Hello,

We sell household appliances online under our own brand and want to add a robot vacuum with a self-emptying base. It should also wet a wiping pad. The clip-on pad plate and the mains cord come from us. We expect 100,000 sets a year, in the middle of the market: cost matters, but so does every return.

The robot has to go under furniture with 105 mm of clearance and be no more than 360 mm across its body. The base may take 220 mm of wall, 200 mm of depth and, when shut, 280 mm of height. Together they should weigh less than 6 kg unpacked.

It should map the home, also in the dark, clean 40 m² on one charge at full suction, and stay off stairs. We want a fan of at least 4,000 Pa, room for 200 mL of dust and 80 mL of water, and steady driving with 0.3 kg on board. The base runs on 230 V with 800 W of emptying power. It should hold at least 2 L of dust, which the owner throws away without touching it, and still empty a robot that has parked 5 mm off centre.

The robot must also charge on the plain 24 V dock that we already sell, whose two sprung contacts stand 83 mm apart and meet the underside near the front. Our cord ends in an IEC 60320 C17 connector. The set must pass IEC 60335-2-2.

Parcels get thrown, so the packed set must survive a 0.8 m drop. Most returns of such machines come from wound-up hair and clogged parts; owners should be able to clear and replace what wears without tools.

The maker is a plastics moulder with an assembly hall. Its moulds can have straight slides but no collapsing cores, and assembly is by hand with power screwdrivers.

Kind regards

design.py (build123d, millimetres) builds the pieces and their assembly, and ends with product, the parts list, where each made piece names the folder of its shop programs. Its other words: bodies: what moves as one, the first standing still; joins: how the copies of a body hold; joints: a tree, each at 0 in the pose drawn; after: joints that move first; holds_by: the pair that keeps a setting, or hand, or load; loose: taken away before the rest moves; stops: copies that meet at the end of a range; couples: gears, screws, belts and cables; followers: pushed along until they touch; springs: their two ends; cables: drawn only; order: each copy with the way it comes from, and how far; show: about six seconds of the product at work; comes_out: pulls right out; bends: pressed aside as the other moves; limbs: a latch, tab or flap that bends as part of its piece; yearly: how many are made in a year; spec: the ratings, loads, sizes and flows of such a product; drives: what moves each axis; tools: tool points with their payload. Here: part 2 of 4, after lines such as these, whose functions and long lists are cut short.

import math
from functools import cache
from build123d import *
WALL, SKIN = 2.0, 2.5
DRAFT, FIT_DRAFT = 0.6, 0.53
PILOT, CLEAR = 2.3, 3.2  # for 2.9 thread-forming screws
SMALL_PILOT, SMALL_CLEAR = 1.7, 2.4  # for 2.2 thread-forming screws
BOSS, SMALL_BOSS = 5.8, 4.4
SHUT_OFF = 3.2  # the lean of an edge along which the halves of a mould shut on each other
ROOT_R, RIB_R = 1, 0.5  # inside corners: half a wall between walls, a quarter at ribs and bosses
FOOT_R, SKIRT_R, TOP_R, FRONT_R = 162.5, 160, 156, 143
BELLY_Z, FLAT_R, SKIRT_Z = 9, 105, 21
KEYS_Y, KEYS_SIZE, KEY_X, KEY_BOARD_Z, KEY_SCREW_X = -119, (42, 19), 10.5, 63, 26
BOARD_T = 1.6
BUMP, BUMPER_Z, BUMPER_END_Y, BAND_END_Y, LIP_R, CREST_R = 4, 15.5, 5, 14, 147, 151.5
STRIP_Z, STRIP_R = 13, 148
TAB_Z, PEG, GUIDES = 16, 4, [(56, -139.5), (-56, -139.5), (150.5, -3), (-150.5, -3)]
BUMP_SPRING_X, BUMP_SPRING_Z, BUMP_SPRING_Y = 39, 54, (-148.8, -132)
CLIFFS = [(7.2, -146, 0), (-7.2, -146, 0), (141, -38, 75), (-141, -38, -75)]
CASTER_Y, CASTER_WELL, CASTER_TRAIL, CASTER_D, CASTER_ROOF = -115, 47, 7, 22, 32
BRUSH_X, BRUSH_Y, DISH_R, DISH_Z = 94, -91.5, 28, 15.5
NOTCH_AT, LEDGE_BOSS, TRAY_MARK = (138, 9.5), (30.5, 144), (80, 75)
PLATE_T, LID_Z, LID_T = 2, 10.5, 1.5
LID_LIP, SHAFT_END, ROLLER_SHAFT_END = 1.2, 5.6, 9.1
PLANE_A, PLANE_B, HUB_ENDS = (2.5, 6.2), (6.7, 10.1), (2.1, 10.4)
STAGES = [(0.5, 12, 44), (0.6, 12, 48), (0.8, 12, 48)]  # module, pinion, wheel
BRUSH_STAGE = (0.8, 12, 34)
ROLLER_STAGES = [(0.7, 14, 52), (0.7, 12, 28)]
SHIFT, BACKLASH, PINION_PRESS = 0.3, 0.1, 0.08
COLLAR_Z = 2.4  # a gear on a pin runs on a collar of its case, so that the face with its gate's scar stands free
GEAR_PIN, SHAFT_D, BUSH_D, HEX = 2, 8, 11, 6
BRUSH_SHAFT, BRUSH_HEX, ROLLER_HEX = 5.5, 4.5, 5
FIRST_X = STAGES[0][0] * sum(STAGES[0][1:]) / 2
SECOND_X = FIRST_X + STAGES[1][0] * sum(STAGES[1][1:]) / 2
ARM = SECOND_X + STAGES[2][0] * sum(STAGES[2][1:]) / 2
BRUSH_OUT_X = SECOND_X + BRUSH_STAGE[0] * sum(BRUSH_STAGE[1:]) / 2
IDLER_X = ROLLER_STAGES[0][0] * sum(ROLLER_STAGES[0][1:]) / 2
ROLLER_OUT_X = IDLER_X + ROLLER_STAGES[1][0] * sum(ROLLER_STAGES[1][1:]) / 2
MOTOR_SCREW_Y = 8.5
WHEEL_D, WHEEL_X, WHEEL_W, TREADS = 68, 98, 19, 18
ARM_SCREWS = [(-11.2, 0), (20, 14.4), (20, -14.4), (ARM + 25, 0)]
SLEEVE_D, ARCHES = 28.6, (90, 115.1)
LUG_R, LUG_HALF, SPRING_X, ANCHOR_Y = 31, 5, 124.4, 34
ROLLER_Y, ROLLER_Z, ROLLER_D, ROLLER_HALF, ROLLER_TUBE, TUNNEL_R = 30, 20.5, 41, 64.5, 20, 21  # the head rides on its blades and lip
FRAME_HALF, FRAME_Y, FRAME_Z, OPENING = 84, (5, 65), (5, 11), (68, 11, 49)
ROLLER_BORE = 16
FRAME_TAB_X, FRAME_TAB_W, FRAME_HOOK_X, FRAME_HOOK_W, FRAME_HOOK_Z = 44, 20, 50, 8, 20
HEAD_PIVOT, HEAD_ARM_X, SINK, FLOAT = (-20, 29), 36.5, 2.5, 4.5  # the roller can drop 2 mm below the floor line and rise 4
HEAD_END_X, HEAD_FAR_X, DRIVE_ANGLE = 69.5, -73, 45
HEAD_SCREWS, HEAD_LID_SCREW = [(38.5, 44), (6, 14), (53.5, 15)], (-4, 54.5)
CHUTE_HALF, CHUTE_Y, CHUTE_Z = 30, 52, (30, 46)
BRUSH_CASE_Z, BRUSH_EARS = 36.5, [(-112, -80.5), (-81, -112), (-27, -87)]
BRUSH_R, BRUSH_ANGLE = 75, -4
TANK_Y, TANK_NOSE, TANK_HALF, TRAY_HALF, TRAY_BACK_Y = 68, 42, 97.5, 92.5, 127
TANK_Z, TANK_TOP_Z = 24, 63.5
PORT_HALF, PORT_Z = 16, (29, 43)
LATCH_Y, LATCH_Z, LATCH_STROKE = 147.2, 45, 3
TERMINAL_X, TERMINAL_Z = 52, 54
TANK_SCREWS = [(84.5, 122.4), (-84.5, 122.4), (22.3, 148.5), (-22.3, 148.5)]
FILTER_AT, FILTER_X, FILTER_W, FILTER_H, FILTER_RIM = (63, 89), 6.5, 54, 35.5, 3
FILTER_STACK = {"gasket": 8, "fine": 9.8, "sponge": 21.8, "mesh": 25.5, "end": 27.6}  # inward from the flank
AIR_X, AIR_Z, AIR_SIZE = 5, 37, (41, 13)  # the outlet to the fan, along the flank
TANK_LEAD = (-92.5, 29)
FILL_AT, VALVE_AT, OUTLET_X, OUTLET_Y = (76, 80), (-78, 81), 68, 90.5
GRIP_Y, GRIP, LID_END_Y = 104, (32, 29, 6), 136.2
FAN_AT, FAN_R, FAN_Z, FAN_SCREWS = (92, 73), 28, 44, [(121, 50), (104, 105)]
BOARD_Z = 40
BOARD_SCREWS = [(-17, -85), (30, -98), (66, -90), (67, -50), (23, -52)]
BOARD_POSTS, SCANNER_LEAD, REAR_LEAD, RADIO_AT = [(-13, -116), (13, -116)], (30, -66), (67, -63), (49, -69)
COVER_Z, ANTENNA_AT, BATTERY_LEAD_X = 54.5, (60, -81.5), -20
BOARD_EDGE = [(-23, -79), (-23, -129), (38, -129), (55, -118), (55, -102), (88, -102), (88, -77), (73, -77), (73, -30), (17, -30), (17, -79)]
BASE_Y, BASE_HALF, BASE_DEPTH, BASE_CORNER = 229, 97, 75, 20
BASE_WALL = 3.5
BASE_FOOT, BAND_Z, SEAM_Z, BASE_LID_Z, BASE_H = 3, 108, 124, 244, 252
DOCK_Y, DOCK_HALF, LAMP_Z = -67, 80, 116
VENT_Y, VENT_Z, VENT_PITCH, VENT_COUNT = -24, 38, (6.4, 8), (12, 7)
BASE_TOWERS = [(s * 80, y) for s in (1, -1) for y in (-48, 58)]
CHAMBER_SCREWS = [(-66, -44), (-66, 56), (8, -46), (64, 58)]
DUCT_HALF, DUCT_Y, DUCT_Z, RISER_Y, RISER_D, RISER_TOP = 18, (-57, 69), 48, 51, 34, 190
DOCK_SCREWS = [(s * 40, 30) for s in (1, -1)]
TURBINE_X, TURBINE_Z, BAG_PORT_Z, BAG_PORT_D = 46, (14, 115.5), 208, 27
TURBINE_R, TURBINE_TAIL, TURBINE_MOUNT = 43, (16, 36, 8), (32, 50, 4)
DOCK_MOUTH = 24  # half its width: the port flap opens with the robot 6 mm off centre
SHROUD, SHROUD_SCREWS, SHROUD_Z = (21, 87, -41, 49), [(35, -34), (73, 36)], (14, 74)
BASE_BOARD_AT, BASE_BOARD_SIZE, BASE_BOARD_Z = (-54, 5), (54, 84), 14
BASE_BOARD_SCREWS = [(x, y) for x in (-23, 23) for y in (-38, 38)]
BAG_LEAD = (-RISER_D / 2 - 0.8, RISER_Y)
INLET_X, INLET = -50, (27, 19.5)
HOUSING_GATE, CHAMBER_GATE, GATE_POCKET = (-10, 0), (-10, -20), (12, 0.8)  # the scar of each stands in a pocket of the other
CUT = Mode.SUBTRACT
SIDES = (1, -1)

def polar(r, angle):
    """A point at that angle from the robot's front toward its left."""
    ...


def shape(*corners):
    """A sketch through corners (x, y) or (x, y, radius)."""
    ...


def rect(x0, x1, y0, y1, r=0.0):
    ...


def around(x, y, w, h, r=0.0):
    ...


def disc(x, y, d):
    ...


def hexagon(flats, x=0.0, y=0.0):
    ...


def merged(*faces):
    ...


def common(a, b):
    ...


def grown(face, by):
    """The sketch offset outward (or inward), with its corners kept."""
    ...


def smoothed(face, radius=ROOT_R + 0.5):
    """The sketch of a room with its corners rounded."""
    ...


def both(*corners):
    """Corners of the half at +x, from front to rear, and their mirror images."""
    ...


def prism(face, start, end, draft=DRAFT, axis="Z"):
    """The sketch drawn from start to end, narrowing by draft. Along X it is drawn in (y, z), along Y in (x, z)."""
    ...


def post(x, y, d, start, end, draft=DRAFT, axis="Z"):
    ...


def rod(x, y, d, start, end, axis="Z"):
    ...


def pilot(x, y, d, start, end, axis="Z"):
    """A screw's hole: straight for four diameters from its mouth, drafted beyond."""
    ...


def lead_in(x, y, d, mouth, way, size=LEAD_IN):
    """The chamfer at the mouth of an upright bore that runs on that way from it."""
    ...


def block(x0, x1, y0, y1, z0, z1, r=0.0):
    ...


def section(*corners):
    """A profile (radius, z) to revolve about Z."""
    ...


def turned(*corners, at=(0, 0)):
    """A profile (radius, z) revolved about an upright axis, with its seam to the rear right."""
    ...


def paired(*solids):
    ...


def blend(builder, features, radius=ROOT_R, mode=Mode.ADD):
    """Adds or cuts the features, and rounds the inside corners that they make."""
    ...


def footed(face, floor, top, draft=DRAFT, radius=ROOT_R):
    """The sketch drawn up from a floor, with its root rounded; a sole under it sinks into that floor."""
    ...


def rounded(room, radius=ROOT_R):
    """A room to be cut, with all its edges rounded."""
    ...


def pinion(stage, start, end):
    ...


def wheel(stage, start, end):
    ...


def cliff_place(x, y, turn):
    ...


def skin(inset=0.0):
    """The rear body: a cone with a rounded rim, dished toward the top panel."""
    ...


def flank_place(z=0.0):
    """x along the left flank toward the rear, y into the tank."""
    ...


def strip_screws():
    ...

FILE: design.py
def make_bumper_strip():
    with BuildPart() as strip:
        add(turned((STRIP_R, STRIP_Z), (FOOT_R - 2.5, STRIP_Z), (FOOT_R, BUMPER_Z - 0.8), (FOOT_R, BUMPER_Z), (STRIP_R, BUMPER_Z)))
        add(block(-170, 170, BAND_END_Y, 170, 0, 30), mode=CUT)
        add([turned((0, BUMPER_Z - 1), (PEG / 2, BUMPER_Z - 1), (PEG / 2, TAB_Z + WALL - 0.5), (PEG / 2 - 0.5, TAB_Z + WALL), (0, TAB_Z + WALL), at=at) for at in GUIDES])
        # Bays that keep the cliff sensors' view open over the whole stroke
        bays = [block(-17, 17, CLIFFS[0][1] - 6.2, -140, 10, 20, 2), *[block(-11, 11, -5.8, 5, -7, 3, 2).moved(cliff_place(*c)) for c in CLIFFS[2:]]]
        add(bays, mode=CUT)
        add([rod(x, y, SMALL_CLEAR, 10, 20) for x, y in strip_screws()] + [rod(x, y, 4.7, 10, STRIP_Z + 1.3) for x, y in strip_screws()], mode=CUT)
    return strip.part


def spring_tube(outer, wire, length):
    with BuildPart() as spring:
        with BuildSketch():
            Circle(outer / 2)
            Circle(outer / 2 - wire, mode=CUT)
        extrude(amount=length)
    return spring.part


BUMPER_SPRING = dict(wire=0.4, outer=6, active_coils=9, free_length=25, fitted_length=BUMP_SPRING_Y[1] - BUMP_SPRING_Y[0], ends="closed")
WHEEL_SPRING = dict(wire=0.8, outer=7.5, active_coils=50, free_length=52, fitted_length=ANCHOR_Y + ARM - 3.8, ends="hooks")  # the arm stays on its stop while the wheel pulls
LATCH_SPRING = dict(wire=0.4, outer=4.5, active_coils=9, free_length=21, fitted_length=16.5, ends="closed")


def make_bumper_spring():
    return spring_tube(BUMPER_SPRING["outer"], BUMPER_SPRING["wire"], BUMPER_SPRING["fitted_length"])


def make_wheel_spring():
    return spring_tube(WHEEL_SPRING["outer"], WHEEL_SPRING["wire"], WHEEL_SPRING["fitted_length"])


def make_latch_spring():
    return spring_tube(LATCH_SPRING["outer"], LATCH_SPRING["wire"], LATCH_SPRING["fitted_length"])


# ---------------------------------------------------------------- gears and wheel modules
# A gearbox is drawn with its motor's axis on z, the motor below z = 0 and the gears in a row along +x.
def make_motor_pinion():
    with BuildPart() as part:
        add(pinion(STAGES[0], PLANE_A[0], PLANE_A[1] + 0.2))
        add([rod(0, 0, 2 - PINION_PRESS, 0, SHAFT_END), lead_in(0, 0, 2 - PINION_PRESS, PLANE_A[0], 1)], mode=CUT)  # it stops on the shaft's end
    return part.part


def gear_bore():
    return [rod(0, 0, GEAR_PIN + 0.1, 0, 12), lead_in(0, 0, GEAR_PIN + 0.1, PLANE_A[0], 1)]


def make_first_gear():
    with BuildPart() as part:
        add([wheel(STAGES[0], *PLANE_A), pinion(STAGES[1], PLANE_A[1], HUB_ENDS[1])])
        add(gear_bore(), mode=CUT)
    return part.part


def layshaft_gear(driven, driving):
    """A wheel in the outer plane on a pinion in the inner one."""
    with BuildPart() as part:
        add([wheel(driven, *PLANE_B), pinion(driving, PLANE_A[0], PLANE_B[0]), rod(0, 0, 5, PLANE_B[1], HUB_ENDS[1])])
        add([*gear_bore(), rod(0, 0, driven[0] * (driven[2] - 7), PLANE_B[1] - 1.4, 12) - rod(0, 0, 6, 0, 13)], mode=CUT)
    return part.part


def make_second_gear():
    return layshaft_gear(STAGES[1], STAGES[2])


def make_axle_gear():
    """The last wheel, in one with the axle and its hexagon."""
    with BuildPart() as part:
        add([wheel(STAGES[2], *PLANE_A), rod(0, 0, 10, HUB_ENDS[0], PLANE_A[0]), post(0, 0, 8, PLANE_A[1] - 1.5, HUB_ENDS[1]), rod(0, 0, 5.9, HUB_ENDS[1], LID_Z + LID_T)])
        add([post(0, 0, SHAFT_D - 0.03, HUB_ENDS[0], -9.4, FIT_DRAFT), prism(hexagon(HEX), -9.4, -15.5, FIT_DRAFT)])
        add([rod(0, 0, PILOT, -16, -6.5), post(0, 0, 3.6, 13, -4.5), rod(0, 0, 32, PLANE_A[1] - 1.5, 8) - rod(0, 0, 8, 0, 9)], mode=CUT)
    return part.part


def arm_outline(inset=0.0):
    """The hull of the motor's end and the axle's."""
    small, large = 14.5 - inset, 23 - inset
    lean = math.asin((large - small) / ARM)
    near, far = Vector(-small * math.sin(lean), small * math.cos(lean)), Vector(ARM - large * math.sin(lean), large * math.cos(lean))
    near_low, far_low = Vector(near.X, -near.Y), Vector(far.X, -far.Y)
    return Face(Wire([Edge.make_three_point_arc(near, (-small, 0), near_low), Edge.make_line(near_low, far_low), Edge.make_three_point_arc(far_low, (ARM + large, 0), far), Edge.make_line(far, near)]))


def arm_face():
    return merged(arm_outline(), around(ARM_SCREWS[3][0] - 2, 0, 9, 5, 2))


def pin_seats(places, lid=False):
    """Bosses and blind holes that keep the gear pins: tight in the case, a slip fit in the lid."""
    face, way, d = (LID_Z + LID_T, 1, GEAR_PIN + 0.05) if lid else (0, -1, GEAR_PIN - 0.02)
    holes = [rod(x, 0, d, face + way * 0.04, face - way * 2.5) for x in places]
    if lid:  # it comes down blind on the pins' chamfers
        holes = [hole.fuse(lead_in(x, 0, d, LID_Z, way)) for x, hole in zip(places, holes)]
    return [rod(x, 0, 3.5, face - way if lid else COLLAR_Z, face + way * 0.95) for x in places], holes


def lid_lip(outline, start, axis="Z"):
    """A tapered lip that leads a lid into its case's mouth and centres it there."""
    return prism(outline, start + 0.1, start - LID_LIP, 12, axis) - prism(grown(outline, -1.3), start + 1, start - 2, 0, axis)


def motor_holes(screw, boss=6.6):
    return [rod(0, 0, boss, -1, 3), *[rod(0, s * MOTOR_SCREW_Y, screw, -1, 3) for s in SIDES]]


@cache
def make_left_arm():
    seats, pin_holes = pin_seats((FIRST_X, SECOND_X))
    lug = shape((-LUG_HALF, 12), (LUG_HALF, 12), (LUG_HALF, LUG_R + 3.5, 2.5), (-LUG_HALF, LUG_R + 3.5, 2.5))
    room = smoothed(arm_outline(1.7).cut(*[disc(*at, SMALL_BOSS) for at in ARM_SCREWS[:3]]).faces()[0])
    with BuildPart() as arm:
        add(prism(arm_face(), LID_Z, 0))
        # Spring lug, which also ends the swing and works the drop switch
        blend(arm, [prism(lug, 0, 2.6, 0), post(0, LUG_R, 3.6, 2.6, 9.6)])
        blend(arm, prism(room, LID_Z, PLATE_T), mode=CUT)
        # The sleeve holds the motor and is the pivot's journal; the boss holds the axle's bush
        add(footed(disc(0, 0, SLEEVE_D), 0, -30) & prism(arm_outline(), LID_Z, -31).fuse(prism(lug, 1, -2, 0)))
        blend(arm, post(ARM, 0, 15, 0, -9))
        blend(arm, post(0, 0, 24.6, 0, -31, -DRAFT), 0.8, CUT)
        add(seats)
        add([post(ARM, 0, BUSH_D + 0.06, -9, -1, FIT_DRAFT), rod(ARM, 0, SHAFT_D + 0.4, -2, 3)], mode=CUT)
        add([lead_in(0, 0, 25.2, -30, 1), lead_in(ARM, 0, BUSH_D + 0.06, -9, 1, 0.5)], mode=CUT)
        add(motor_holes(CLEAR) + pin_holes + [pilot(x, y, SMALL_PILOT, LID_Z, 5) for x, y in ARM_SCREWS], mode=CUT)
    return arm.part


def make_right_arm():
    left = make_left_arm()
    with BuildPart() as arm:
        add(left.mirror(Plane.XZ))
    return arm.part


def make_arm_lid():
    seats, pin_holes = pin_seats((FIRST_X, SECOND_X), lid=True)
    with BuildPart() as lid:
        extrude(Plane.XY.offset(LID_Z) * arm_face(), amount=LID_T)
        add([*seats, rod(0, 0, 8, LID_Z + LID_T, 14.4) - rod(0, 0, 5, 0, 20)])  # and a thrust ring
        add(lid_lip(arm_outline(1.75), LID_Z).cut(*[rod(x, y, SMALL_BOSS + 4, 8, LID_Z) for x, y in ARM_SCREWS[:3]]))
        add(pin_holes + [rod(ARM, 0, 6.1, 9, 13), lead_in(ARM, 0, 6.1, LID_Z, 1)] + [rod(x, y, SMALL_CLEAR, 9, 13) for x, y in ARM_SCREWS], mode=CUT)
    return lid.part


def hub_rim():
    return [(28.8, 0), (29, 3.5), (28.8, WHEEL_W)]


def make_wheel_hub():
    """A cup that opens outward, over the arm's boss."""
    with BuildPart() as hub:
        revolve(section((CLEAR / 2, 2.5), (26.2, 2.5), (26.4, 0), *hub_rim(), (26.5, WHEEL_W), (26.3, 4.5, ROOT_R), (5.6, 4.5, ROOT_R), (5.5, 10.6), (CLEAR / 2, 10.6)), Axis.Z)
        add([prism(rect(5, 27.3, -0.6, 0.6), 4, 7, 0).rotate(Axis.Z, 60 * k + 30) for k in range(6)])
        add([prism(hexagon(HEX + 0.06), 10.6, 4.5, FIT_DRAFT), prism(hexagon(HEX + 1), 10.65, 10.05, 45)], mode=CUT)
    return hub.part


def make_tyre():
    """Two rows of blocks, half a pitch apart."""
    r, step, edges = WHEEL_D / 2, 360 / TREADS, []
    for k in range(TREADS):
        points = [Vector(*polar(radius, (k + part) * step)) for radius, part in ((r - 2, -0.33), (r, -0.27), (r, 0), (r, 0.27), (r - 2, 0.33), (r - 2, 0.67))]
        edges += [Edge.make_line(*points[:2]), Edge.make_three_point_arc(*points[1:4]), Edge.make_line(*points[3:5]), Edge.make_line(*points[4:])]
    tread = Face(Wire(edges))
    with BuildPart() as tyre:
        add([prism(tread, WHEEL_W / 2, WHEEL_W), prism(tread, WHEEL_W / 2, 0).rotate(Axis.Z, step / 2)])
        add([turned((0, 0), *hub_rim(), (0, WHEEL_W)), *[rod(*polar(31.2, k * step), 2, WHEEL_W - 3, 20) for k in range(TREADS)]], mode=CUT)
    return tyre.part


# ---------------------------------------------------------------- caster
def caster_axle_hole(side):
    return rod(CASTER_TRAIL, CASTER_D / 2, 2.92, 0, side * 30, "X")


def make_caster_swivel():
    r = CASTER_WELL / 2 - 2
    dome = turned((0, 6), (r - 0.4, 6, 12), (r, 28), (0, 28))
    pocket = around(0, CASTER_TRAIL, 19.6, CASTER_D + 1.6, 6)
    with BuildPart() as swivel:
        add(dome - turned((0, 8), (r - 2.4, 8, 10), (r - 2, 29), (0, 29)))
        blend(swivel, prism(grown(pocket, 1.8), 5, 25) & turned((0, 7), (r - 1.4, 7, 11), (r - 1, 28), (0, 28)))
        blend(swivel, post(0, 0, 8, CASTER_ROOF - 0.2, 24, -DRAFT))
        add([rounded(prism(pocket, 4, 23)), post(0, 0, 3.91, 24.5, 40, -FIT_DRAFT), *[caster_axle_hole(s) for s in SIDES]], mode=CUT)
    return swivel.part


def make_caster_roller():
    r = CASTER_D / 2
    with BuildPart() as roller:
        with BuildSketch(Plane.XZ):
            with BuildLine():
                crown = ThreePointArc((r - 2.5, -9), (r, 0), (r - 2.5, 9))
                Polyline(crown @ 1, (r - 4, 9), (r - 4.2, 1), (3.5, 1), (3.3, 9), (1.66, 9), (1.57, 0), (1.66, -9), (3.3, -9), (3.5, -1), (r - 4.2, -1), (r - 4, -9), crown @ 0)
            make_face()
        revolve(axis=Axis.Z)
    return roller.part


CASTER_STEM = [(0, 0), (1.7, 0), (2.02, 0.4), (2.02, 12.2), (3.5, 12.2), (3.5, 13.3), (3.2, 13.6), (0, 13.6)]


def make_caster_stem():
    with BuildPart() as stem:
        revolve(section(*CASTER_STEM), Axis.Z)
    return stem.part


# ---------------------------------------------------------------- roller head
def drive_line(x):
    """(y, z) of the point that lies x along the row of gears from the roller's motor."""
    return ROLLER_Y - (ROLLER_OUT_X - x) * math.cos(math.radians(DRIVE_ANGLE)), ROLLER_Z + (ROLLER_OUT_X - x) * math.sin(math.radians(DRIVE_ANGLE))


def drive_place(x=0.0):
    return Location(Plane((HEAD_END_X, *drive_line(x)), (0, math.cos(math.radians(DRIVE_ANGLE)), -math.sin(math.radians(DRIVE_ANGLE))), (1, 0, 0)))


def chute_section(grow=0.0):
    return rect(-CHUTE_HALF - grow, CHUTE_HALF + grow, CHUTE_Z[0] - grow, CHUTE_Z[1] + grow, 3 + grow)


def chute_bore():
    return prism(chute_section(), CHUTE_Y + 0.5, ROLLER_Y - 2, axis="Y")


def head_pilots():
    return [block(HEAD_END_X, HEAD_END_X + 5, 2, 68, FRAME_Z[1] - 1, 49), *[pilot(y, z, SMALL_PILOT, HEAD_END_X, HEAD_END_X - 8, "X") for y, z in HEAD_SCREWS]]


def cap_notch(more=0.0):
    """The roller's cap slides up into it"""
    half = 6.6 + more
    foot = half + (ROLLER_Z + half - FRAME_Z[1]) * math.tan(math.radians(SHUT_OFF))
    return shape((ROLLER_Y - foot, FRAME_Z[1]), (ROLLER_Y + foot, FRAME_Z[1]), (ROLLER_Y + half, ROLLER_Z + half, 1), (ROLLER_Y - half, ROLLER_Z + half, 1))


def make_head_housing():
    rim, top, front, back = FRAME_Z[1], ROLLER_Z + TUNNEL_R, ROLLER_Y - TUNNEL_R, ROLLER_Y + TUNNEL_R
    rear, (pivot_y, pivot_z), deck = FRAME_Y[1], HEAD_PIVOT, 16
    outside = shape((front - 1.95, rim), (rear, rim), (rear - 0.1, deck), (back + 2.1, deck, ROOT_R), (back + 1.8, top + WALL, 22.4), (front - 1.6, top + WALL, 22.4))
    tunnel = shape((front - 0.3, rim - 1), (back + 0.3, rim - 1), (back - 0.1, top, 20.6), (front + 0.1, top, 20.6))
    with BuildPart() as head:
        add(prism(outside, HEAD_FAR_X - 3, HEAD_END_X, 0, "X") & prism(rect(HEAD_FAR_X - WALL, 80, -10, 80), rim, 60))
        add(prism(rect(-CHUTE_HALF - 2.4, CHUTE_HALF + 2.4, ROLLER_Y - 4.4, rear, 1.5), rim, CHUTE_Z[1] + WALL) - block(-40, 40, CHUTE_Y, 80, 0, 60))
        # Arms with the trunnions; ledges for the frame's hooks; bosses for the gear case
        arm = prism(shape((pivot_y - 4, pivot_z - 4, 3), (2, pivot_z - 4), (front - 2.6, rim), (front - 1, rim), (front - 1, pivot_z - 4), (front + 3, pivot_z + 3), (pivot_y - 4, pivot_z + 3, 3)), 30, 45, 0, "X")
        add(paired(arm & prism(rect(HEAD_ARM_X - 0.15, HEAD_ARM_X + 2.65, -40, 20), rim, 40), rod(pivot_y, pivot_z, 5, HEAD_ARM_X + 1, HEAD_ARM_X + 6.5, "X")))
        add(paired(prism(rect(FRAME_HOOK_X - 5, FRAME_HOOK_X + 5, 6.5, 8), rim, FRAME_HOOK_Z)))
        add([prism(shape((y - 2.4, foot), (y + 2.4, foot), (y + 2.3, z + 2.4, 2.2), (y - 2.3, z + 2.4, 2.2)), HEAD_END_X, HEAD_END_X - 9.5, 0, "X") for (y, z), foot in zip(HEAD_SCREWS, (39, rim, rim))])
        blend(head, prism(tunnel, HEAD_FAR_X - 1, 80, 0, "X") & prism(rect(HEAD_FAR_X, 90, -10, 80), rim - 1, 60), mode=CUT)
        blend(head, prism(rect(HEAD_FAR_X, HEAD_END_X - 10, back + 2.3, rear - 1.8), rim - 1, deck - WALL), RIB_R, CUT)
        add(paired(block(FRAME_TAB_X - 10.3, FRAME_TAB_X + 10.3, 54.8, 62.2, deck - WALL - 0.1, 20)), mode=CUT)
        add([chute_bore(), *head_pilots(), prism(cap_notch(), -80, HEAD_FAR_X + 1, 0, "X")], mode=CUT)
    return head.part


def boot_folds(hollow):
    """The bellows' outside, or its hollow."""
    rings = [(CHUTE_Y, 0, 1.9), *[(CHUTE_Y + 0.8 + 2 * k, 4 * (k % 2), 1.9) for k in range(7)], (TANK_Y, 0, 1.3), (TANK_Y + WALL, -0.6, 1.3)]
    return Solid.make_loft([(Plane.XZ.offset(-y) * chute_section(out - 0.1 - wall * hollow)).outer_wire() for y, out, wall in rings], ruled=True)


def make_chute_boot():
    """Three folds, 0.85 thick and of 35 Shore A, between a flange on the head and one that the tank squeezes against the shell's wall."""
    with BuildPart() as boot:
        add([boot_folds(hollow=False), prism(chute_section(2), CHUTE_Y, CHUTE_Y + 0.8, 0, "Y"), prism(chute_section(3.5), TANK_Y - 1.45, TANK_Y + 0.5, 0, "Y")])
        add(boot_folds(hollow=True), mode=CUT)
    return boot.part


def drive_outline():
    return shape((3.2, 11.3, 2), (9, 11.3), (22, 8.3, 10), (38, 8.3, 10), (56.4, 11.3, 2), (56.4, 18, 2), (41.5, 46.5, 3), (8, 64.5, 12), (-14, 53, 12), (-2, 20, 20))


def make_roller_gear_case():
    x, ([seat], [pin_hole]) = HEAD_END_X, pin_seats([IDLER_X])
    with BuildPart() as case:
        add(prism(drive_outline(), x + LID_Z, x, axis="X"))
        blend(case, prism(grown(drive_outline(), -1.5), x + LID_Z + 1, x + PLATE_T, axis="X"), 0.8, CUT)
        add([post(y, z, SMALL_BOSS, x + LID_Z, x + 1, -DRAFT, "X") for y, z in (*HEAD_SCREWS, HEAD_LID_SCREW)] + [rod(ROLLER_Y, ROLLER_Z, 14.5, x - 3, x + 1, "X"), seat.moved(drive_place())])
        add([hole.moved(drive_place()) for hole in (*motor_holes(2.7, 10.2), pin_hole, post(ROLLER_OUT_X, 0, BUSH_D + 0.02, -3, 3, FIT_DRAFT), lead_in(ROLLER_OUT_X, 0, BUSH_D + 0.02, -3, 1))], mode=CUT)
        add([post(y, z, SMALL_CLEAR, x - 1, x + 12, -DRAFT, "X") for y, z in HEAD_SCREWS] + [pilot(*HEAD_LID_SCREW, SMALL_PILOT, x + LID_Z, x + 4, "X")], mode=CUT)
    return case.part


def make_roller_gear_lid():
    x, ([seat], [pin_hole]) = HEAD_END_X + LID_Z, pin_seats([IDLER_X], lid=True)
    with BuildPart() as lid:
        add([prism(drive_outline(), x, x + LID_T, 0, "X"), seat.moved(drive_place())])
        clear = [rod(*at, SMALL_BOSS + 1.6, x - 3, x, "X") for at in (*HEAD_SCREWS, HEAD_LID_SCREW)] + [block(x - 3, x, 6, 24, 0, 20)]  # of the bosses and the idler
        add(lid_lip(grown(drive_outline(), -1.55), x, "X").cut(*clear))
        add(post(ROLLER_OUT_X + 7, 0, 3, LID_Z + 1, PLANE_A[1] + 0.2).moved(drive_place()))  # keeps the last gear in its bush
        add([rod(y, z, SMALL_CLEAR, x - 1, x + 3, "X") for y, z in (*HEAD_SCREWS, HEAD_LID_SCREW)] + [pin_hole.moved(drive_place())], mode=CUT)
    return lid.part


def make_roller_pinion():
    with BuildPart() as part:
        add(pinion(ROLLER_STAGES[0], 4.8, PLANE_B[1]))
        add([rod(0, 0, 2.3 - PINION_PRESS, 0, ROLLER_SHAFT_END), lead_in(0, 0, 2.3 - PINION_PRESS, 4.8, 1)], mode=CUT)
    return part.part


def make_roller_idler():
    return layshaft_gear(*ROLLER_STAGES)


def make_roller_gear():
    with BuildPart() as part:
        add([wheel(ROLLER_STAGES[1], *PLANE_A), rod(0, 0, SHAFT_D - 0.08, -3, HUB_ENDS[0]), rod(0, 0, 10, HUB_ENDS[0], PLANE_A[0])])
        add([prism(hexagon(ROLLER_HEX + 0.1), -4, 4, 0), prism(hexagon(ROLLER_HEX + 0.8), -3.05, -2.6, 45)], mode=CUT)
    return part.part


def roller_core():
    """Five dovetail ribs key the blades to it."""
    r, rib = ROLLER_TUBE / 2, [(0, -7), (1, -9), (1, 9), (0, 7)]
    return [tuple(round(v, 2) for v in polar(r + out, 72 * k + turn)) for k in range(5) for out, turn in (*rib, (0, 21), (0, 36), (0, 51))]


def make_roller_tube():
    with BuildPart() as tube:
        with BuildSketch(Plane.XY.offset(-ROLLER_HALF)):
            add(shape(*roller_core()))
            Circle(ROLLER_BORE / 2, mode=CUT)
        extrude(amount=2 * ROLLER_HALF)
    return tube.part


def make_roller_blades():
    """Five blades that sweep back from the middle in a V."""
    blades, sweep, r = 5, 50, ROLLER_D / 2

    def star(z):
        edges = []
        for k in range(blades):
            a = 360 * k / blades + sweep * abs(z) / ROLLER_HALF
            p = [Vector(*polar(radius, a + turn), z) for radius, turn in ((12, -6), (r, -2), (r, 2), (12, 6), (12, 180 / blades), (12, 360 / blades - 6))]
            edges += [Edge.make_line(p[0], p[1]), Edge.make_line(p[1], p[2]), Edge.make_line(p[2], p[3]), Edge.make_three_point_arc(*p[3:])]
        return Wire(edges)

    with BuildPart() as sleeve:
        add([Solid.make_loft([star(s * ROLLER_HALF * k / 4) for k in range(5)]) for s in SIDES])
        add(prism(shape(*roller_core()), -70, 70, 0), mode=CUT)
    return sleeve.part


def make_roller_end():
    """A plug for the tube; its hexagon takes the drive at one end, its bore the bearing's pin at the other."""
    with BuildPart() as end:
        revolve(section((0, -8), (3, -8), (3.1, 0), (6.3, 0), (6.4, -8), (7.6, -8), (7.9, -7.4), (7.97, 0), (11, 0), (11, 1.5), (0, 1.5)), Axis.Z)
        add(prism(hexagon(ROLLER_HEX), 1.5, 5.5))
        add([post(0, 0, 2.94, 0, z, -FIT_DRAFT) for z in (-9, 6)], mode=CUT)
    return end.part


def make_roller_cap():
    with BuildPart() as cap:
        add(prism(around(0, 0, 13, 13, 1.2), 0, 8.4))
        add([rod(0, 0, 7.06, -1, 4), post(0, 0, 5.4, 4, 6.9)], mode=CUT)
    return cap.part


def frame_sole(lift=0.0, top=FRAME_Z[1]):
    return shape((FRAME_Y[0], BELLY_Z + lift), (31, FRAME_Z[0] - 2 + lift, 120), (FRAME_Y[1], BELLY_Z + lift), (FRAME_Y[1], top), (FRAME_Y[0], top))


def frame_leaf(x, width):
    """The flanks of a tab or hook: widest at the frame's rim, they lean in above it"""
    rim, plan = FRAME_Z[1], around(x, 35, width, 76)
    return prism(plan, rim, 26, SHUT_OFF).fuse(prism(plan, rim, 5)).solid()


def make_roller_frame():
    rim, (half, front, back) = FRAME_Z[1], OPENING
    with BuildPart() as frame:
        add(prism(frame_sole(), -90, 90, 0, "X") & prism(rect(-FRAME_HALF, FRAME_HALF, *FRAME_Y, 1.5), rim, 0))
        add(prism(frame_sole(WALL, 15), -90, 90, 0, "X") & prism(rect(WALL - FRAME_HALF, FRAME_HALF - WALL, 8, 62), rim + 1, 0), mode=CUT)
        add(prism(rect(-half, half, front, back, 1.5), rim + 1, 0, -DRAFT), mode=CUT)
        # Two tabs at the rear, each the free leg of a U spring: 2.2 mm and 5 N forward free its barb. Two hooks at the front
        latch = shape((55, 8.5), (56.6, 8.5), (56.8, 23.4), (60.2, 23.4), (60.45, 5.5), (61.8, 5.5), (61.95, 16.03), (62.9, 16.03), (62.9, 16.8), (61.9, 19), (61.8, 25, 1), (55.2, 25, 1))
        z = FRAME_HOOK_Z + 0.03
        hook = shape((5.05, 10), (6.3, 10), (6.3, z), (7.1, z), (7.1, z + 0.8), (6.1, z + 3), (5.25, z + 3))
        add(paired(prism(rect(FRAME_TAB_X - 11.3, FRAME_TAB_X + 11.3, 56.55, 70), 3, 12)), mode=CUT)
        add([piece for profile, x, w in ((latch, FRAME_TAB_X, FRAME_TAB_W), (hook, FRAME_HOOK_X, FRAME_HOOK_W)) for piece in paired(prism(profile, 30, 70, 0, "X") & frame_leaf(x, w))])
        add(paired(prism(rect(FRAME_HOOK_X - 4.6, FRAME_HOOK_X + 4.6, 6.3, 8.8), z, 5, -DRAFT)), mode=CUT)  # the window under each hook opens into the frame's hollow
        # The seat of the roller's cap
        add([prism(around(-76.5, ROLLER_Y, 1.6, 10), ROLLER_Z - 6.6, 6.8, -DRAFT), prism(around(-80.4, ROLLER_Y, 1.6, 10), ROLLER_Z - 2, 6.8, -DRAFT)])
    return frame.part

# The lip lies on the sole behind the opening and leans forward to the floor, in (y, z)
LIP_PROFILE, LIP_HALF = [(52.5, 8.8), (52.5, 9.8), (48.2, 9.05), (43.2, 0), (44.2, 0), (48.9, 8.16)], OPENING[0] - 1.5


def make_frame_lip():
    with BuildPart() as lip:
        add(prism(shape(*LIP_PROFILE), -LIP_HALF, LIP_HALF, 0, "X"))
    return lip.part


def make_frame_skid():
    with BuildPart() as skid:
        add((prism(frame_sole(-1), -5, 5, 0, "X") - prism(frame_sole(0, 15), -6, 6, 0, "X")) & block(-2.5, 2.5, 20, 59, 0, 12, 0.8))
    return skid.part


def sheet(outline, thickness, *holes):
    """A flat piece cut on a steel-rule die."""
    with BuildPart() as part:
        with BuildSketch():
            add(outline)
            for hole in holes:
                add(hole, mode=CUT)
        extrude(amount=thickness)
    return part.part


# Die-cut pieces: outline and holes as (width, height, corner radius), and the thickness
DIE_CUT = {
    "fan_gasket": ((AIR_SIZE[0] + 7, AIR_SIZE[1] + 6, 2), [(*AIR_SIZE, 1)], 3),
    "exhaust_foam": ((28, 31, 2), [], 3),
    "filter_gasket": ((FILTER_W, FILTER_H, 1), [(FILTER_W - 2 * FILTER_RIM, FILTER_H - 2 * FILTER_RIM, 1)], 3),
    "filter_sponge": ((FILTER_W, FILTER_H, 1), [], 4.5),
    "inlet_flap": ((64, 24, 2), [], 1),
    "port_flap": ((36, 21, 2), [], 1.5),
    "dock_seal": ((2 * DOCK_MOUTH + 16, 32, 4), [(2 * DOCK_MOUTH, 22, 2)], 8),
    "lid_gasket": ((189.6, 145.6, 17.8), [(180.6, 136.6, 13.3)], 6),
    "motor_filter": ((70, 70, 4), [], 5),
    "turbine_seal": ((60, 60, 30), [(44, 44, 22)], 12),
    "turbine_mount": (TURBINE_MOUNT, [TURBINE_TAIL], 8),
    "vent_filter": ((82, 58, 3), [], 3),
    "lead_seal": ((18, 22, 2), [(3, 6, 1.5)], 3),
    "collar_gasket": ((BAG_PORT_D + 8, BAG_PORT_D + 8, BAG_PORT_D / 2 + 4), [(BAG_PORT_D, BAG_PORT_D, BAG_PORT_D / 2)], 3),
}


def die_cut(name):
    outline, holes, thickness = DIE_CUT[name]
    faces = [disc(0, 0, w) if w == h == 2 * r else around(0, 0, w, h, r) for w, h, r in (outline, *holes)]
    return sheet(faces[0], thickness, *faces[1:])


# It plugs the dust room's mouth, 0.8 larger all round, and presses on the filters' tops; about the lid's grip
DUST_SEAL, DUST_SEAL_T = [(x, y - GRIP_Y, 2.8) for x, y in both((41.5, 69.2), (86.8, 114.5), (67, 134.4), (27.5, LID_END_Y + 1))], 3


def make_dust_seal():
    return sheet(shape(*DUST_SEAL), DUST_SEAL_T, around(0, 0, *GRIP))


def make_fan_gasket():
    return die_cut("fan_gasket")


def make_exhaust_foam():
    return die_cut("exhaust_foam")


def make_filter_sponge():
    return die_cut("filter_sponge")


def make_filter_gasket():
    return die_cut("filter_gasket")


def make_vent_filter():
    return die_cut("vent_filter")


def make_lead_seal():
    return die_cut("lead_seal")


def make_collar_gasket():
    return die_cut("collar_gasket")


def make_inlet_flap():
    return die_cut("inlet_flap")


def make_port_flap():
    return die_cut("port_flap")


def make_dock_seal():
    return die_cut("dock_seal")


def make_lid_gasket():
    return die_cut("lid_gasket")


def make_motor_filter():
    return die_cut("motor_filter")


def make_turbine_seal():
    return die_cut("turbine_seal")


def make_turbine_mount():
    return die_cut("turbine_mount")


# ---------------------------------------------------------------- side brush
BRUSH_MOTOR_AT = (-BRUSH_X + BRUSH_OUT_X, BRUSH_Y)


def brush_ears():
    return [(BRUSH_MOTOR_AT[0] - x, y - BRUSH_Y) for x, y in BRUSH_EARS]


def brush_rounds(inset=0.0):
    return [(x, 0, d - 2 * inset) for x, d in ((0, 27), (FIRST_X, 27.2), (SECOND_X, 34), (BRUSH_OUT_X, 32.8))]


def brush_ear_plates(start, end):
    ears = []
    for x, y in brush_ears():
        inner = min((c[0] for c in brush_rounds()), key=lambda c: math.hypot(x - c, y))
        reach = math.hypot(x - inner, y)
        ears.append(prism(rect(8, reach + 3.6, -3.6, 3.6, 3.4), start, end, 0).rotate(Axis.Z, math.degrees(math.atan2(y, x - inner))).translate((inner, 0, 0)))
    return ears


def make_brush_gear_case():
    seats, pin_holes = pin_seats((FIRST_X, SECOND_X))
    with BuildPart() as case:
        add([post(*c, LID_Z, 0) for c in brush_rounds()] + brush_ear_plates(LID_Z - WALL, LID_Z))
        add([turned((0, PLATE_T), (d / 2 - 0.1, PLATE_T, 0.8), (d / 2, LID_Z + 1), (0, LID_Z + 1), at=(x, y)) for x, y, d in brush_rounds(1.6)], mode=CUT)
        add(seats)
        add(motor_holes(2.2) + pin_holes + [rod(BRUSH_OUT_X, 0, BRUSH_SHAFT + 0.1, -1, 3)] + [rod(x, y, CLEAR, 5, 12) for x, y in brush_ears()], mode=CUT)
    return case.part


def make_brush_gear_lid():
    seats, pin_holes = pin_seats((FIRST_X, SECOND_X), lid=True)
    with BuildPart() as lid:
        add(seats + [rod(*c, LID_Z, LID_Z + LID_T) for c in brush_rounds()] + brush_ear_plates(LID_Z, LID_Z + LID_T) + [post(BRUSH_OUT_X, 0, 9, LID_Z + 1, 18)])
        add([lid_lip(disc(*c), LID_Z) & block(x0, x1, -20, 20, 8, 12) for c, x0, x1 in ((brush_rounds(1.65)[0], -20, -3), (brush_rounds(1.65)[3], BRUSH_OUT_X + 2, 80))])
        add(pin_holes + [post(BRUSH_OUT_X, 0, BRUSH_SHAFT + 0.15, LID_Z, 20, FIT_DRAFT), lead_in(BRUSH_OUT_X, 0, BRUSH_SHAFT + 0.15, LID_Z, 1)] + [rod(x, y, CLEAR, 5, 13) for x, y in brush_ears()], mode=CUT)
    return lid.part


def make_brush_gear():
    with BuildPart() as part:
        add([wheel(BRUSH_STAGE, *PLANE_A), post(0, 0, 6.8, *HUB_ENDS), rod(0, 0, BRUSH_SHAFT, 0, HUB_ENDS[0]), post(0, 0, BRUSH_SHAFT, HUB_ENDS[1], 22, FIT_DRAFT)])
        # The hexagon is slit, and its two barbs hold the hub until it is pulled off
        barbs = shape(*both((2.2, 26.5), (2.7, 27.05), (2.7, 27.3), (2, 28.4)))
        add([prism(hexagon(BRUSH_HEX), 22, 26.6, FIT_DRAFT), prism(barbs, -1.1, 1.1, 0, "Y") & rod(0, 0, 5.4, 20, 30)])
        add([post(0, 0, 2.8, 0, 19), prism(rect(-0.65, 0.65, -4, 4), 29, 20.5)], mode=CUT)
    return part.part


def barb_slide():
    return block(2, 4, -1.2, 1.2, 22, 27.2)


BRISTLE_ROOT, BRISTLE_TIP = (19, 7), (BRUSH_R, 0.2)


def bristle_profile(thick=1.2, drop=0.0):
    (a, b), (c, d) = BRISTLE_ROOT, BRISTLE_TIP
    return shape((-a, b - drop), (-a, b + thick), (-c, d + thick), (-c, d - drop))


def make_brush_hub():
    arm = prism(shape((-9, 8.6), (-9, 12), (-18, 11.4), (-27, 8.4), (-27, 5.8), (-18, 6.9), (-15, 8.6)), -3.6, 3.6, 0, "X")
    with BuildPart() as hub:
        revolve(section((1.5, 10), (2.85, 10), (2.9, 8), (10.8, 8.4, 2), (11, 14), (9.3, 14), (9.1, 10), (4.4, 10), (4.3, 14.4), (1.5, 14.4)), Axis.Z)
        add([(arm - rod(0, 0, 19.4, 0, 20)).rotate(Axis.Z, 120 * k) for k in range(3)])
        add([prism(hexagon(BRUSH_HEX + 0.14), 14.5, 9.5, FIT_DRAFT), *[prism(bristle_profile(drop=3), -2.25, 2.25, 0, "X").rotate(Axis.Z, 120 * k) for k in range(3)]], mode=CUT)
    return hub.part


def make_bristles():
    with BuildPart() as tuft:
        add(prism(bristle_profile(), -5, 5, 0, "X") & prism(shape(*both((2.5, -BRUSH_R - 1), (2.2, -29), (2.2, -10))), -1, 12, 0))
    return tuft.part


# ---------------------------------------------------------------- tank
TANK_R, TANK_INNER_R, FLAP_SEAT_Y, SEAL_LAND_Y = 158.3, 154.7, 154.5, 156.1
TANK_SHOULDER = (90, TANK_Y + 90 - TANK_NOSE)
TRAY_RIBS = [(84.5, 98.2, 45), (74, 108.2, 36), (63.4, 114, 25), (53, 118.9, 25)]  # gussets on its rear wall: place and slant


def tank_plan():
    return shape(*both((TANK_NOSE, TANK_Y, 3), TANK_SHOULDER, (TANK_HALF, TANK_SHOULDER[1], 2), (TANK_HALF, 170)))


def tank_back():
    return skin() & post(0, 0, 2 * TANK_R, TANK_Z - 1, 80)


def dust_room():
    return shape(*both((TANK_NOSE - 0.8, TANK_Y + WALL, 2), (85.7, 114.5, 1), (66.6, 133.6, 2), (27, 136.4), (20, 146), (20, FLAP_SEAT_Y - WALL)))


def tray_outline():
    return shape(*both((TRAY_HALF, TANK_Y, 2), (TRAY_HALF, 90, 8), (74, 109, 30), (36, TRAY_BACK_Y, 90)))


def terminal_place(side):
    angle = side * math.degrees(math.asin(TERMINAL_X / TOP_R))
    return Location((0, 0, TERMINAL_Z), (0, 0, -angle)) * Location((0, TOP_R, 0), (-90, 0, 0))


def tank_front_pins():
    outlet = around(FILTER_AT[0] + AIR_X / math.sqrt(2), AIR_Z, AIR_SIZE[0] / math.sqrt(2) + 1, AIR_SIZE[1] + 0.6, 1)
    return [prism(chute_section(), 60, TANK_Y + 3, 0, "Y"), prism(outlet, 60, 115, axis="Y") & block(-30, 35, -45, 3.2, 0, 60).moved(flank_place()), rod(*TANK_LEAD, 3, 110, 119, "Y")]


def tank_rear_pins():
    pins = [prism(rect(-PORT_HALF, PORT_HALF, *PORT_Z, 2), 165, LATCH_Y - 8, axis="Y"), prism(rect(-20, 20, PORT_Z[0] - 2.5, 50, 2), 165, FLAP_SEAT_Y, axis="Y"), block(-30, 30, SEAL_LAND_Y, 165, TANK_Z - 1, 54)]
    for s in SIDES:
        pins += [prism(around(s * TERMINAL_X, TERMINAL_Z, 20.5, 8, 3.9), 135, 165, 0, "Y") & block(-15, 15, -6, 6, 0, 20).moved(terminal_place(s)), rod(s * TERMINAL_X, TERMINAL_Z, 4, 143.5, 165, "Y")]
    return pins


def make_tank_body():
    floor, back = TANK_Z + WALL, tank_back()
    half, seat, end, filters = FILTER_W / 2, FILTER_STACK["gasket"], FILTER_STACK["end"], flank_place() * Pos(FILTER_X, 0, 0)
    dry = common(shape((67.6, 135.4), (87.1, 115.9), (89.2, 118), (TANK_HALF - WALL, 118), (TANK_HALF - WALL, 170), (24.6, 170), (24.6, 143.2), (28.1, 138.4)), disc(0, 0, 2 * TANK_INNER_R))
    with BuildPart() as tank:
        add([prism(tank_plan(), TANK_Z, TANK_TOP_Z) & back, block(-96, 96, TANK_Y, 122, TANK_Z, floor, 2)])
        add(footed(grown(tank_plan(), -0.02), floor, floor + 3) & block(-90, 90, TANK_Y + 1, 116, TANK_Z, 30))
        add(prism(grown(tray_outline(), -2.2), TANK_Z, TANK_Z - 1.5, 0) - prism(grown(tray_outline(), -3.6), TANK_Z, 20, 0))  # locates the tray for welding
        add(paired((post(0, 0, 2 * TANK_R - 1, TANK_Z, SKIRT_Z - WALL) - rounded(post(0, 0, 2 * TANK_R - 5, 17, TANK_Z))) & prism(rect(40, TRAY_HALF, 100, 170), TANK_Z, 10)))
        holder = filters * rect(-half - 2, half + 1.5, 1.5, end + 1.4)
        blend(tank, [prism(smoothed((dust_room() - holder).faces().sort_by(SortBy.AREA)[-1]), TANK_TOP_Z + 1, floor), *paired(prism(dry, TANK_TOP_Z + 1, floor))], mode=CUT)
        add(prism(dust_room(), TANK_TOP_Z + 1, floor + FILTER_H - 0.5), mode=CUT)  # the rim of the filters' holder sinks 0.5 into the dust seal
        boss = prism(shape(*both((SMALL_BOSS / 2, -3), (SMALL_BOSS / 2, SMALL_BOSS / 2, 2.1))), TANK_TOP_Z, floor - 1, -DRAFT)
        blend(tank, [boss.moved(Location((x, y, 0), (0, 0, -math.copysign(45, x)))) for x, y in TANK_SCREWS[:2]], RIB_R)
        # A slot for the gasket and the three filters, with a clean room between it and the outlet
        rooms = [(rect(-half - 0.6, half + 0.6, y0, y1), floor) for y0, y1 in ((2.1, seat - 1.9), (seat - 0.5, end))]
        rooms += [(rect(FILTER_RIM - half, half - FILTER_RIM, y - 3, y + 4), z) for y, z in ((seat - 1, floor + FILTER_RIM), (end, floor))]
        add([rounded(prism(face, TANK_TOP_Z + 1, z), RIB_R).moved(filters) for face, z in rooms], mode=CUT)
        # Latch pocket over the emptying port
        blend(tank, prism(rect(-11, 11, LATCH_Y - 7, FLAP_SEAT_Y - 1), TANK_TOP_Z, PORT_Z[1] - 0.5, -DRAFT), RIB_R)
        add([rounded(prism(rect(-9.1, 9.1, LATCH_Y - 5.3, LATCH_Y + 5.3), TANK_TOP_Z + 1, LATCH_Z), RIB_R), prism(rect(-8.2, 8.2, LATCH_Y, 170), TANK_TOP_Z + 1, 52)], mode=CUT)
        add([post(0, LATCH_Y, 3.2, LATCH_Z, LATCH_Z + 2.5), footed(rect(-13, 13, LATCH_Y - 9.5, 153.5), floor, PORT_Z[0] + 0.5, radius=RIB_R)])
        # The terminals' leads lie in the dry rooms; a tunnel under the port's sill, closed by the tray's ledge, joins the two
        add(prism(rect(-22, 22, 145.8, 153.4), floor - 1, PORT_Z[0] + 0.5))
        add([rounded(prism(face, TANK_Z - 1, PORT_Z[0] - WALL), RIB_R) for face in (rect(-11, 11, LATCH_Y - 7.5, 149), rect(-29, 29, 147.6, 151.2))], mode=CUT)
        add(tank_front_pins() + tank_rear_pins(), mode=CUT)
        add([rod(*FILL_AT, 10, 20, 30), rod(*VALVE_AT, 6.04, 20, 30), rod(-OUTLET_X, VALVE_AT[1], 3.04, 20, 30), *[pilot(x, y, SMALL_PILOT, TANK_TOP_Z, 46) for x, y in TANK_SCREWS]], mode=CUT)
    return tank.part


def gallery(grow=0.0):
    """From under the valve's return spout to the three outlets."""
    x, y, half, spout = OUTLET_X + 2 + grow, OUTLET_Y, 1.2 + grow, (2 + grow - OUTLET_X, VALVE_AT[1] - 2.5 - grow)
    return shape((-x, spout[1], 1 + grow), (*spout, 1 + grow), (spout[0], y - half), (x, y - half, 0.8 + grow), (x, y + half, 0.8 + grow), (-x, y + half, 1 + grow))


def make_water_tray():
    """It holds 100 mL, all that the room between the belly and the dust leaves."""
    ledge = shape(*both((38, TRAY_BACK_Y - 6), (33, 155, 3)))
    with BuildPart() as tray:
        blend(tray, [prism(tray_outline(), TANK_Z, BELLY_Z), prism(ledge, TANK_Z, 12.5)])
        blend(tray, prism(grown(tray_outline(), -WALL), TANK_Z + 1, BELLY_Z + WALL), mode=CUT)
        add(paired(*[prism(shape((-1, BELLY_Z + WALL), (4.5, TANK_Z - 2), (4.5, TANK_Z), (-1, TANK_Z)), -0.6, 0.6, 0, "X").moved(Location((x, y, 0), (0, 0, -turn))) for x, y, turn in TRAY_RIBS]))
        # The pump's water runs through a gallery, welded shut with the rim, and out to the mop
        blend(tray, prism(gallery(1.3), TANK_Z, BELLY_Z + 1, -DRAFT))
        blend(tray, prism(gallery(), TANK_Z + 1, BELLY_Z + WALL), RIB_R, CUT)
        add([rod(k * OUTLET_X, OUTLET_Y, 1.2, 8, 12) for k in (-1, 0, 1)], mode=CUT)
        # The ribbed ledge, and the channels and outlets that wet the mop
        honeycomb = (grown(ledge, -1.5) - grown(tray_outline(), 0.1)).faces()[0]
        cells = [common(honeycomb, rect(x - 4.9, x + 4.9, y0, y1)) for x in range(-33, 34, 11) for y0, y1 in ((120, 141.4), (142.6, 160))]
        blend(tray, [prism(smoothed(cell, 0.8), 12, TANK_Z - WALL) for cell in cells], RIB_R, CUT)
        add([block(-w, w, y - 0.8, y + 0.8, 8, BELLY_Z + 0.6, 0.7) for w, y in ((74, 74), (74, 79), (70, 88), (70, 93), (40, 118))], mode=CUT)
        add(paired(footed(disc(*LEDGE_BOSS, 7.2), TANK_Z - WALL, 12.5, radius=RIB_R)))
        add(paired(rounded(post(*LEDGE_BOSS, 4.2, 11, TANK_Z - WALL), RIB_R)), mode=CUT)
        add([block(-TRAY_MARK[0] - w, -TRAY_MARK[0] + w, TRAY_MARK[1] - h, TRAY_MARK[1] + h, 8, BELLY_Z + 0.6) for w, h in ((3, 0.6), (0.6, 3))] + [rod(*TRAY_MARK, 3, 8, BELLY_Z + 0.6)], mode=CUT)
        add([rod(k * OUTLET_X, OUTLET_Y, 7, 8, BELLY_Z + 0.6) for k in (-1, 0, 1)] + paired(rod(44, 108, 2.5, 8, BELLY_Z + 0.8)), mode=CUT)
    return tray.part


def top_joint(gap):
    """Where the dust lid ends and the tank's fixed top begins."""
    return shape(*both((105, 60), (105, 111 + gap), (87.5, 114 + gap), (67, 134.5 + gap), (60, LID_END_Y + gap)))


def make_tank_top():
    z = TANK_TOP_Z
    with BuildPart() as top:
        add(prism(tank_plan(), z, z + 4, 0) & tank_back())
        add([prism(top_joint(0.15), 60, 70, 0), rod(0, 0, 2 * TANK_INNER_R, z + WALL, 70), block(-6.4, 6.4, LATCH_Y + 1.4, 170, 60, 70)], mode=CUT)
        add(prism(rect(-24.8, 24.8, LID_END_Y + 0.15, LID_END_Y + 1.7), z, z - DUST_SEAL_T))  # the dust seal's rear wall
        add([rod(x, y, SMALL_CLEAR, 60, 70) for x, y in TANK_SCREWS], mode=CUT)
    return top.part


def make_dust_lid():
    z = TANK_TOP_Z
    with BuildPart() as lid:
        add(prism(common(tank_plan(), top_joint(-0.15)), z, z + WALL, 0))
        # Two finger wells with a bar between them
        blend(lid, prism(around(0, GRIP_Y, *GRIP), z, z - 6), 0.8)
        blend(lid, [prism(around(s * 8, GRIP_Y, 13, GRIP[1] - 3, 4.5), z + 3, z - 4.5) for s in SIDES], 0.8, CUT)
    return lid.part


def make_tank_latch():
    top = TANK_TOP_Z - 0.05
    with BuildPart() as latch:
        add([prism(around(0, LATCH_Y, 17.4, 10, 1), top, 50), prism(rect(-7.8, 7.8, LATCH_Y, 158.5, 1), 57.6, 55.2)])  # with the ledge that a finger presses down
        add(prism(shape((LATCH_Y + 1.7, 57), (153.65, 57), (153.5, 70.3), (152.6, 70.3), (LATCH_Y + 1.9, 66.5)), -6, 6, 0, "X"))
        add(prism(around(0, LATCH_Y, 14, 6.6, 1), 49, LATCH_Z + LATCH_SPRING["fitted_length"]), mode=CUT)
        add(post(0, LATCH_Y, 3.2, 62, 56))
    return latch.part


def make_fill_plug():
    """Its pinhole lets air in as the water is drawn."""
    with BuildPart() as plug:
        revolve(section((0.65, 1.5), (7, 1.5, 0.6), (7, 0), (5.1, 0), (5.1, -2.2), (5.5, -2.6), (4.6, -4.5), (3.3, -4.5), (3.2, -0.3), (0.65, -0.3)), Axis.Z)
    return plug.part


TERMINAL = (19, 7, 0.8)


def make_tank_terminal():
    with BuildPart() as terminal:
        with BuildSketch():
            SlotOverall(*TERMINAL[:2])
        extrude(amount=TERMINAL[2])
    return terminal.part


# ---------------------------------------------------------------- fan duct and boards
def duct_outline():
    """In the frame of the tank's flank."""
    return shape((AIR_X - 23.5, -WALL), (-3, -49.8, 15), (27.2, -49.8, 15), (AIR_X + 23.5, -WALL))


def fan_flange(start, end):
    plate = prism(duct_outline(), start, end, 0).moved(flank_place())
    ears = [prism(rect(10, math.dist(at, FAN_AT) + 3.8, -3.8, 3.8, 3.6), start, end, 0).rotate(Axis.Z, math.degrees(math.atan2(at[1] - FAN_AT[1], at[0] - FAN_AT[0]))).translate((*FAN_AT, 0)) for at in FAN_SCREWS]
    return plate.fuse(*ears).cut(*[rod(*at, CLEAR, 0, 70) for at in FAN_SCREWS])


def duct_mouth(floor, more=0.0):
    """Half way up it is as wide as the tank's outlet."""
    width = AIR_SIZE[0] + 2 * (more + (FAN_Z + 2 - AIR_Z) * math.tan(math.radians(SHUT_OFF)))
    return prism(around(AIR_X, -3, width, 10), FAN_Z + 2, floor, SHUT_OFF).moved(flank_place())


def make_fan_duct():
    with BuildPart() as duct:
        add([prism(duct_outline(), FAN_Z - WALL, 28.5).moved(flank_place()), fan_flange(FAN_Z - WALL, FAN_Z)])
        add([rounded(room) for room in (prism(grown(duct_outline(), -WALL), FAN_Z + 2, 30.5).moved(flank_place()), duct_mouth(30.5))], mode=CUT)
    return duct.part


def board(outline, holes, d):
    with BuildPart() as part:
        with BuildSketch():
            add(outline)
            with Locations(*holes):
                Circle(d / 2, mode=CUT)
        extrude(amount=BOARD_T)
    return part.part


KEY_BOARD_SIZE = (60, 24)


def make_main_board():
    return board(shape(*[(x, y, 1.5) for x, y in BOARD_EDGE]), BOARD_SCREWS, CLEAR)


def make_key_board():
    return board(around(0, 0, *KEY_BOARD_SIZE, 1.5), [(s * KEY_SCREW_X, 0) for s in SIDES], SMALL_CLEAR)


def make_base_board():
    return board(around(0, 0, *BASE_BOARD_SIZE, 1.5), BASE_BOARD_SCREWS, CLEAR)


def make_splash_cover():
    outline, foot, top = shape(*[(x, y, 3) for x, y in BOARD_EDGE]), BOARD_Z + BOARD_T, COVER_Z
    with BuildPart() as cover:
        add(prism(outline, top - 3.5, top) - prism(grown(outline, -1.8), top - 5, top - WALL))
        add([post(x, y, 9, foot, top, -DRAFT) for x, y in BOARD_SCREWS])
        add([post(x, y, 6.4, foot + 1.5, 60, -DRAFT) for x, y in BOARD_SCREWS] + [rod(x, y, CLEAR, 35, 50) for x, y in BOARD_SCREWS], mode=CUT)
        add([prism(face, top - 2.5, 60, 0) for face in (around(SCANNER_LEAD[0], SCANNER_LEAD[1] + 2, 8, 17, 1), around(REAR_LEAD[0] - 6, REAR_LEAD[1] - 1.5, 19, 11, 1))], mode=CUT)
        add(prism(rect(10, 42, -46.8, -25, 1), top - 5, 60, 0), mode=CUT)  # the tall sockets of battery and roller stand through this corner
    return cover.part


# ---------------------------------------------------------------- base
def base_plan(inset=0.0):
    return rect(inset - BASE_HALF, BASE_HALF - inset, inset - BASE_DEPTH, BASE_DEPTH - inset, BASE_CORNER - inset)


def lower_plan(inset=0.0):
    x, rear = BASE_HALF - inset, BASE_CORNER - inset
    return shape(*both((x, DOCK_Y + inset, 16 - inset), (x, BASE_DEPTH - inset, rear)))


def vent_pins(side):
    (columns, rows), (across, up) = VENT_COUNT, VENT_PITCH
    return [rod(VENT_Y + i * across, VENT_Z + (j + i % 2 / 2) * up, 2.8, side * (BASE_HALF - 5), side * (BASE_HALF + 1), "X") for i in range(columns) for j in range(rows - i % 2)]


def lamp_pin():
    return rod(0, LAMP_Z, 3.1, -BASE_DEPTH - 1, -BASE_DEPTH + 4.5, "Y")


def front_slide():
    """The room under the band, ahead of the lower front, and the lamp's hole."""
    recess = block(-BASE_HALF - 3, BASE_HALF + 3, -90, DOCK_Y + 17, 0, BAND_Z) - prism(lower_plan(1.5), -1, SEAM_Z, FIT_DRAFT)
    return [recess, lamp_pin()]


def inlet_opening(grow=0.0):
    """The notch for the mains inlet, whose flanges cover its leaning sides; in (x, z)."""
    half, top = INLET[0] / 2 + 0.2 + grow, BASE_FOOT + BASE_WALL + INLET[1] + 0.2 + grow
    return shape(*both((half + top * math.tan(math.radians(SHUT_OFF)), 0), (half, top))).translate((INLET_X, 0, 0))


def make_base_housing():
    deck = SEAM_Z - BASE_WALL
    with BuildPart() as housing:
        add([prism(lower_plan(), BASE_FOOT, SEAM_Z, FIT_DRAFT), prism(base_plan(), BASE_FOOT, SEAM_Z, FIT_DRAFT) & block(-110, 110, -90, -40, BAND_Z, 130)])
        blend(housing, prism(lower_plan(BASE_WALL), BASE_FOOT - 1, deck, FIT_DRAFT) - prism(rect(-110, 110, -90, -56.2), BAND_Z, 130, -DRAFT), BASE_WALL / 2, CUT)
        blend(housing, prism(smoothed(common(base_plan(3.3), rect(-110, 110, -90, -58))), SEAM_Z + 1, BAND_Z + WALL), mode=CUT)
        add([prism(rect(-DOCK_HALF - 0.2, DOCK_HALF + 0.2, -80, -60), BAND_Z, 0, -FIT_DRAFT), prism(inlet_opening(), BASE_DEPTH - 6, BASE_DEPTH + 6, 0, "Y")], mode=CUT)
        # Bosses, ribs, the guard round the motor's fan, and the ring through which its seal bears on the bag chamber
        ribs = [prism(rect(x - 1.3, x + 1.3, y, 71.5), deck + 1, SHROUD_Z[1] + 4) for x, y in ((-55, -50), (-37, -29))] + [prism(rect(-88.5, -4, y - 1.3, y + 1.3), deck + 1, SHROUD_Z[1] + 4) for y in (-24, 0, 24)]
        ribs += [prism(face, deck + 1, SHROUD_Z[1] + 4) for face in (shape((-6, 31), (-6, -51.5), (70, -51.5), (70, -48.5), (-3, -48.5), (-3, 31)), rect(20, 70, 48.5, 51.5))]
        blend(housing, ribs + [prism(rect(x - 0.6, x + 0.6, 62, 72), BASE_FOOT + BASE_WALL + 0.2, deck + 1, -FIT_DRAFT) for x in (-30, 30, 42, 54)])
        add([footed(disc(x, y, BOSS + 0.4), deck, 100) for x, y in BASE_TOWERS] + [footed(disc(x, y, BOSS + 0.2), deck, deck - 8) for x, y in CHAMBER_SCREWS])
        add(footed(disc(TURBINE_X, 0, 65.1), deck, deck - 4))
        add([pilot(x, y, PILOT, 100, deck) for x, y in BASE_TOWERS] + [pilot(x, y, PILOT, SEAM_Z, deck - 9) for x, y in CHAMBER_SCREWS], mode=CUT)
        add([post(TURBINE_X, 0, 60.4, deck - 5, 125), lead_in(TURBINE_X, 0, 60.4, deck - 4, 1, 1), post(0, RISER_Y, RISER_D + 0.4, deck - 1, 125), rod(*BAG_LEAD, 4, 119, 125), rod(-8, -62, 4, 105, 112), lamp_pin(), *vent_pins(1), *vent_pins(-1)], mode=CUT)
        add(post(*CHAMBER_GATE, GATE_POCKET[0], SEAM_Z, SEAM_Z - GATE_POCKET[1], 45), mode=CUT)
    return housing.part


def duct_plan(grow=0.0):
    return shape(*both((DUCT_HALF + grow, DUCT_Y[0] - grow), (DUCT_HALF + grow, DUCT_Y[1] + grow, DUCT_HALF + grow - 1)))


def duct_cover_outline(grow=0.0):
    return rect(-28 - grow, 28 + grow, DUCT_Y[0] - 3 - grow, DUCT_Y[1] + 1.5 + grow, 3)


def bottom_pins():
    return [prism(rect(-17, 17, 27, 45.5, 2), -65, DUCT_Y[0] + 1.5, 0, "Y"), *[rod(x, z, CLEAR, -65, DUCT_Y[0] + 1, "Y") for x, z in DOCK_SCREWS]]


def base_board_screws():
    return [(BASE_BOARD_AT[0] + x, BASE_BOARD_AT[1] + y) for x, y in BASE_BOARD_SCREWS]
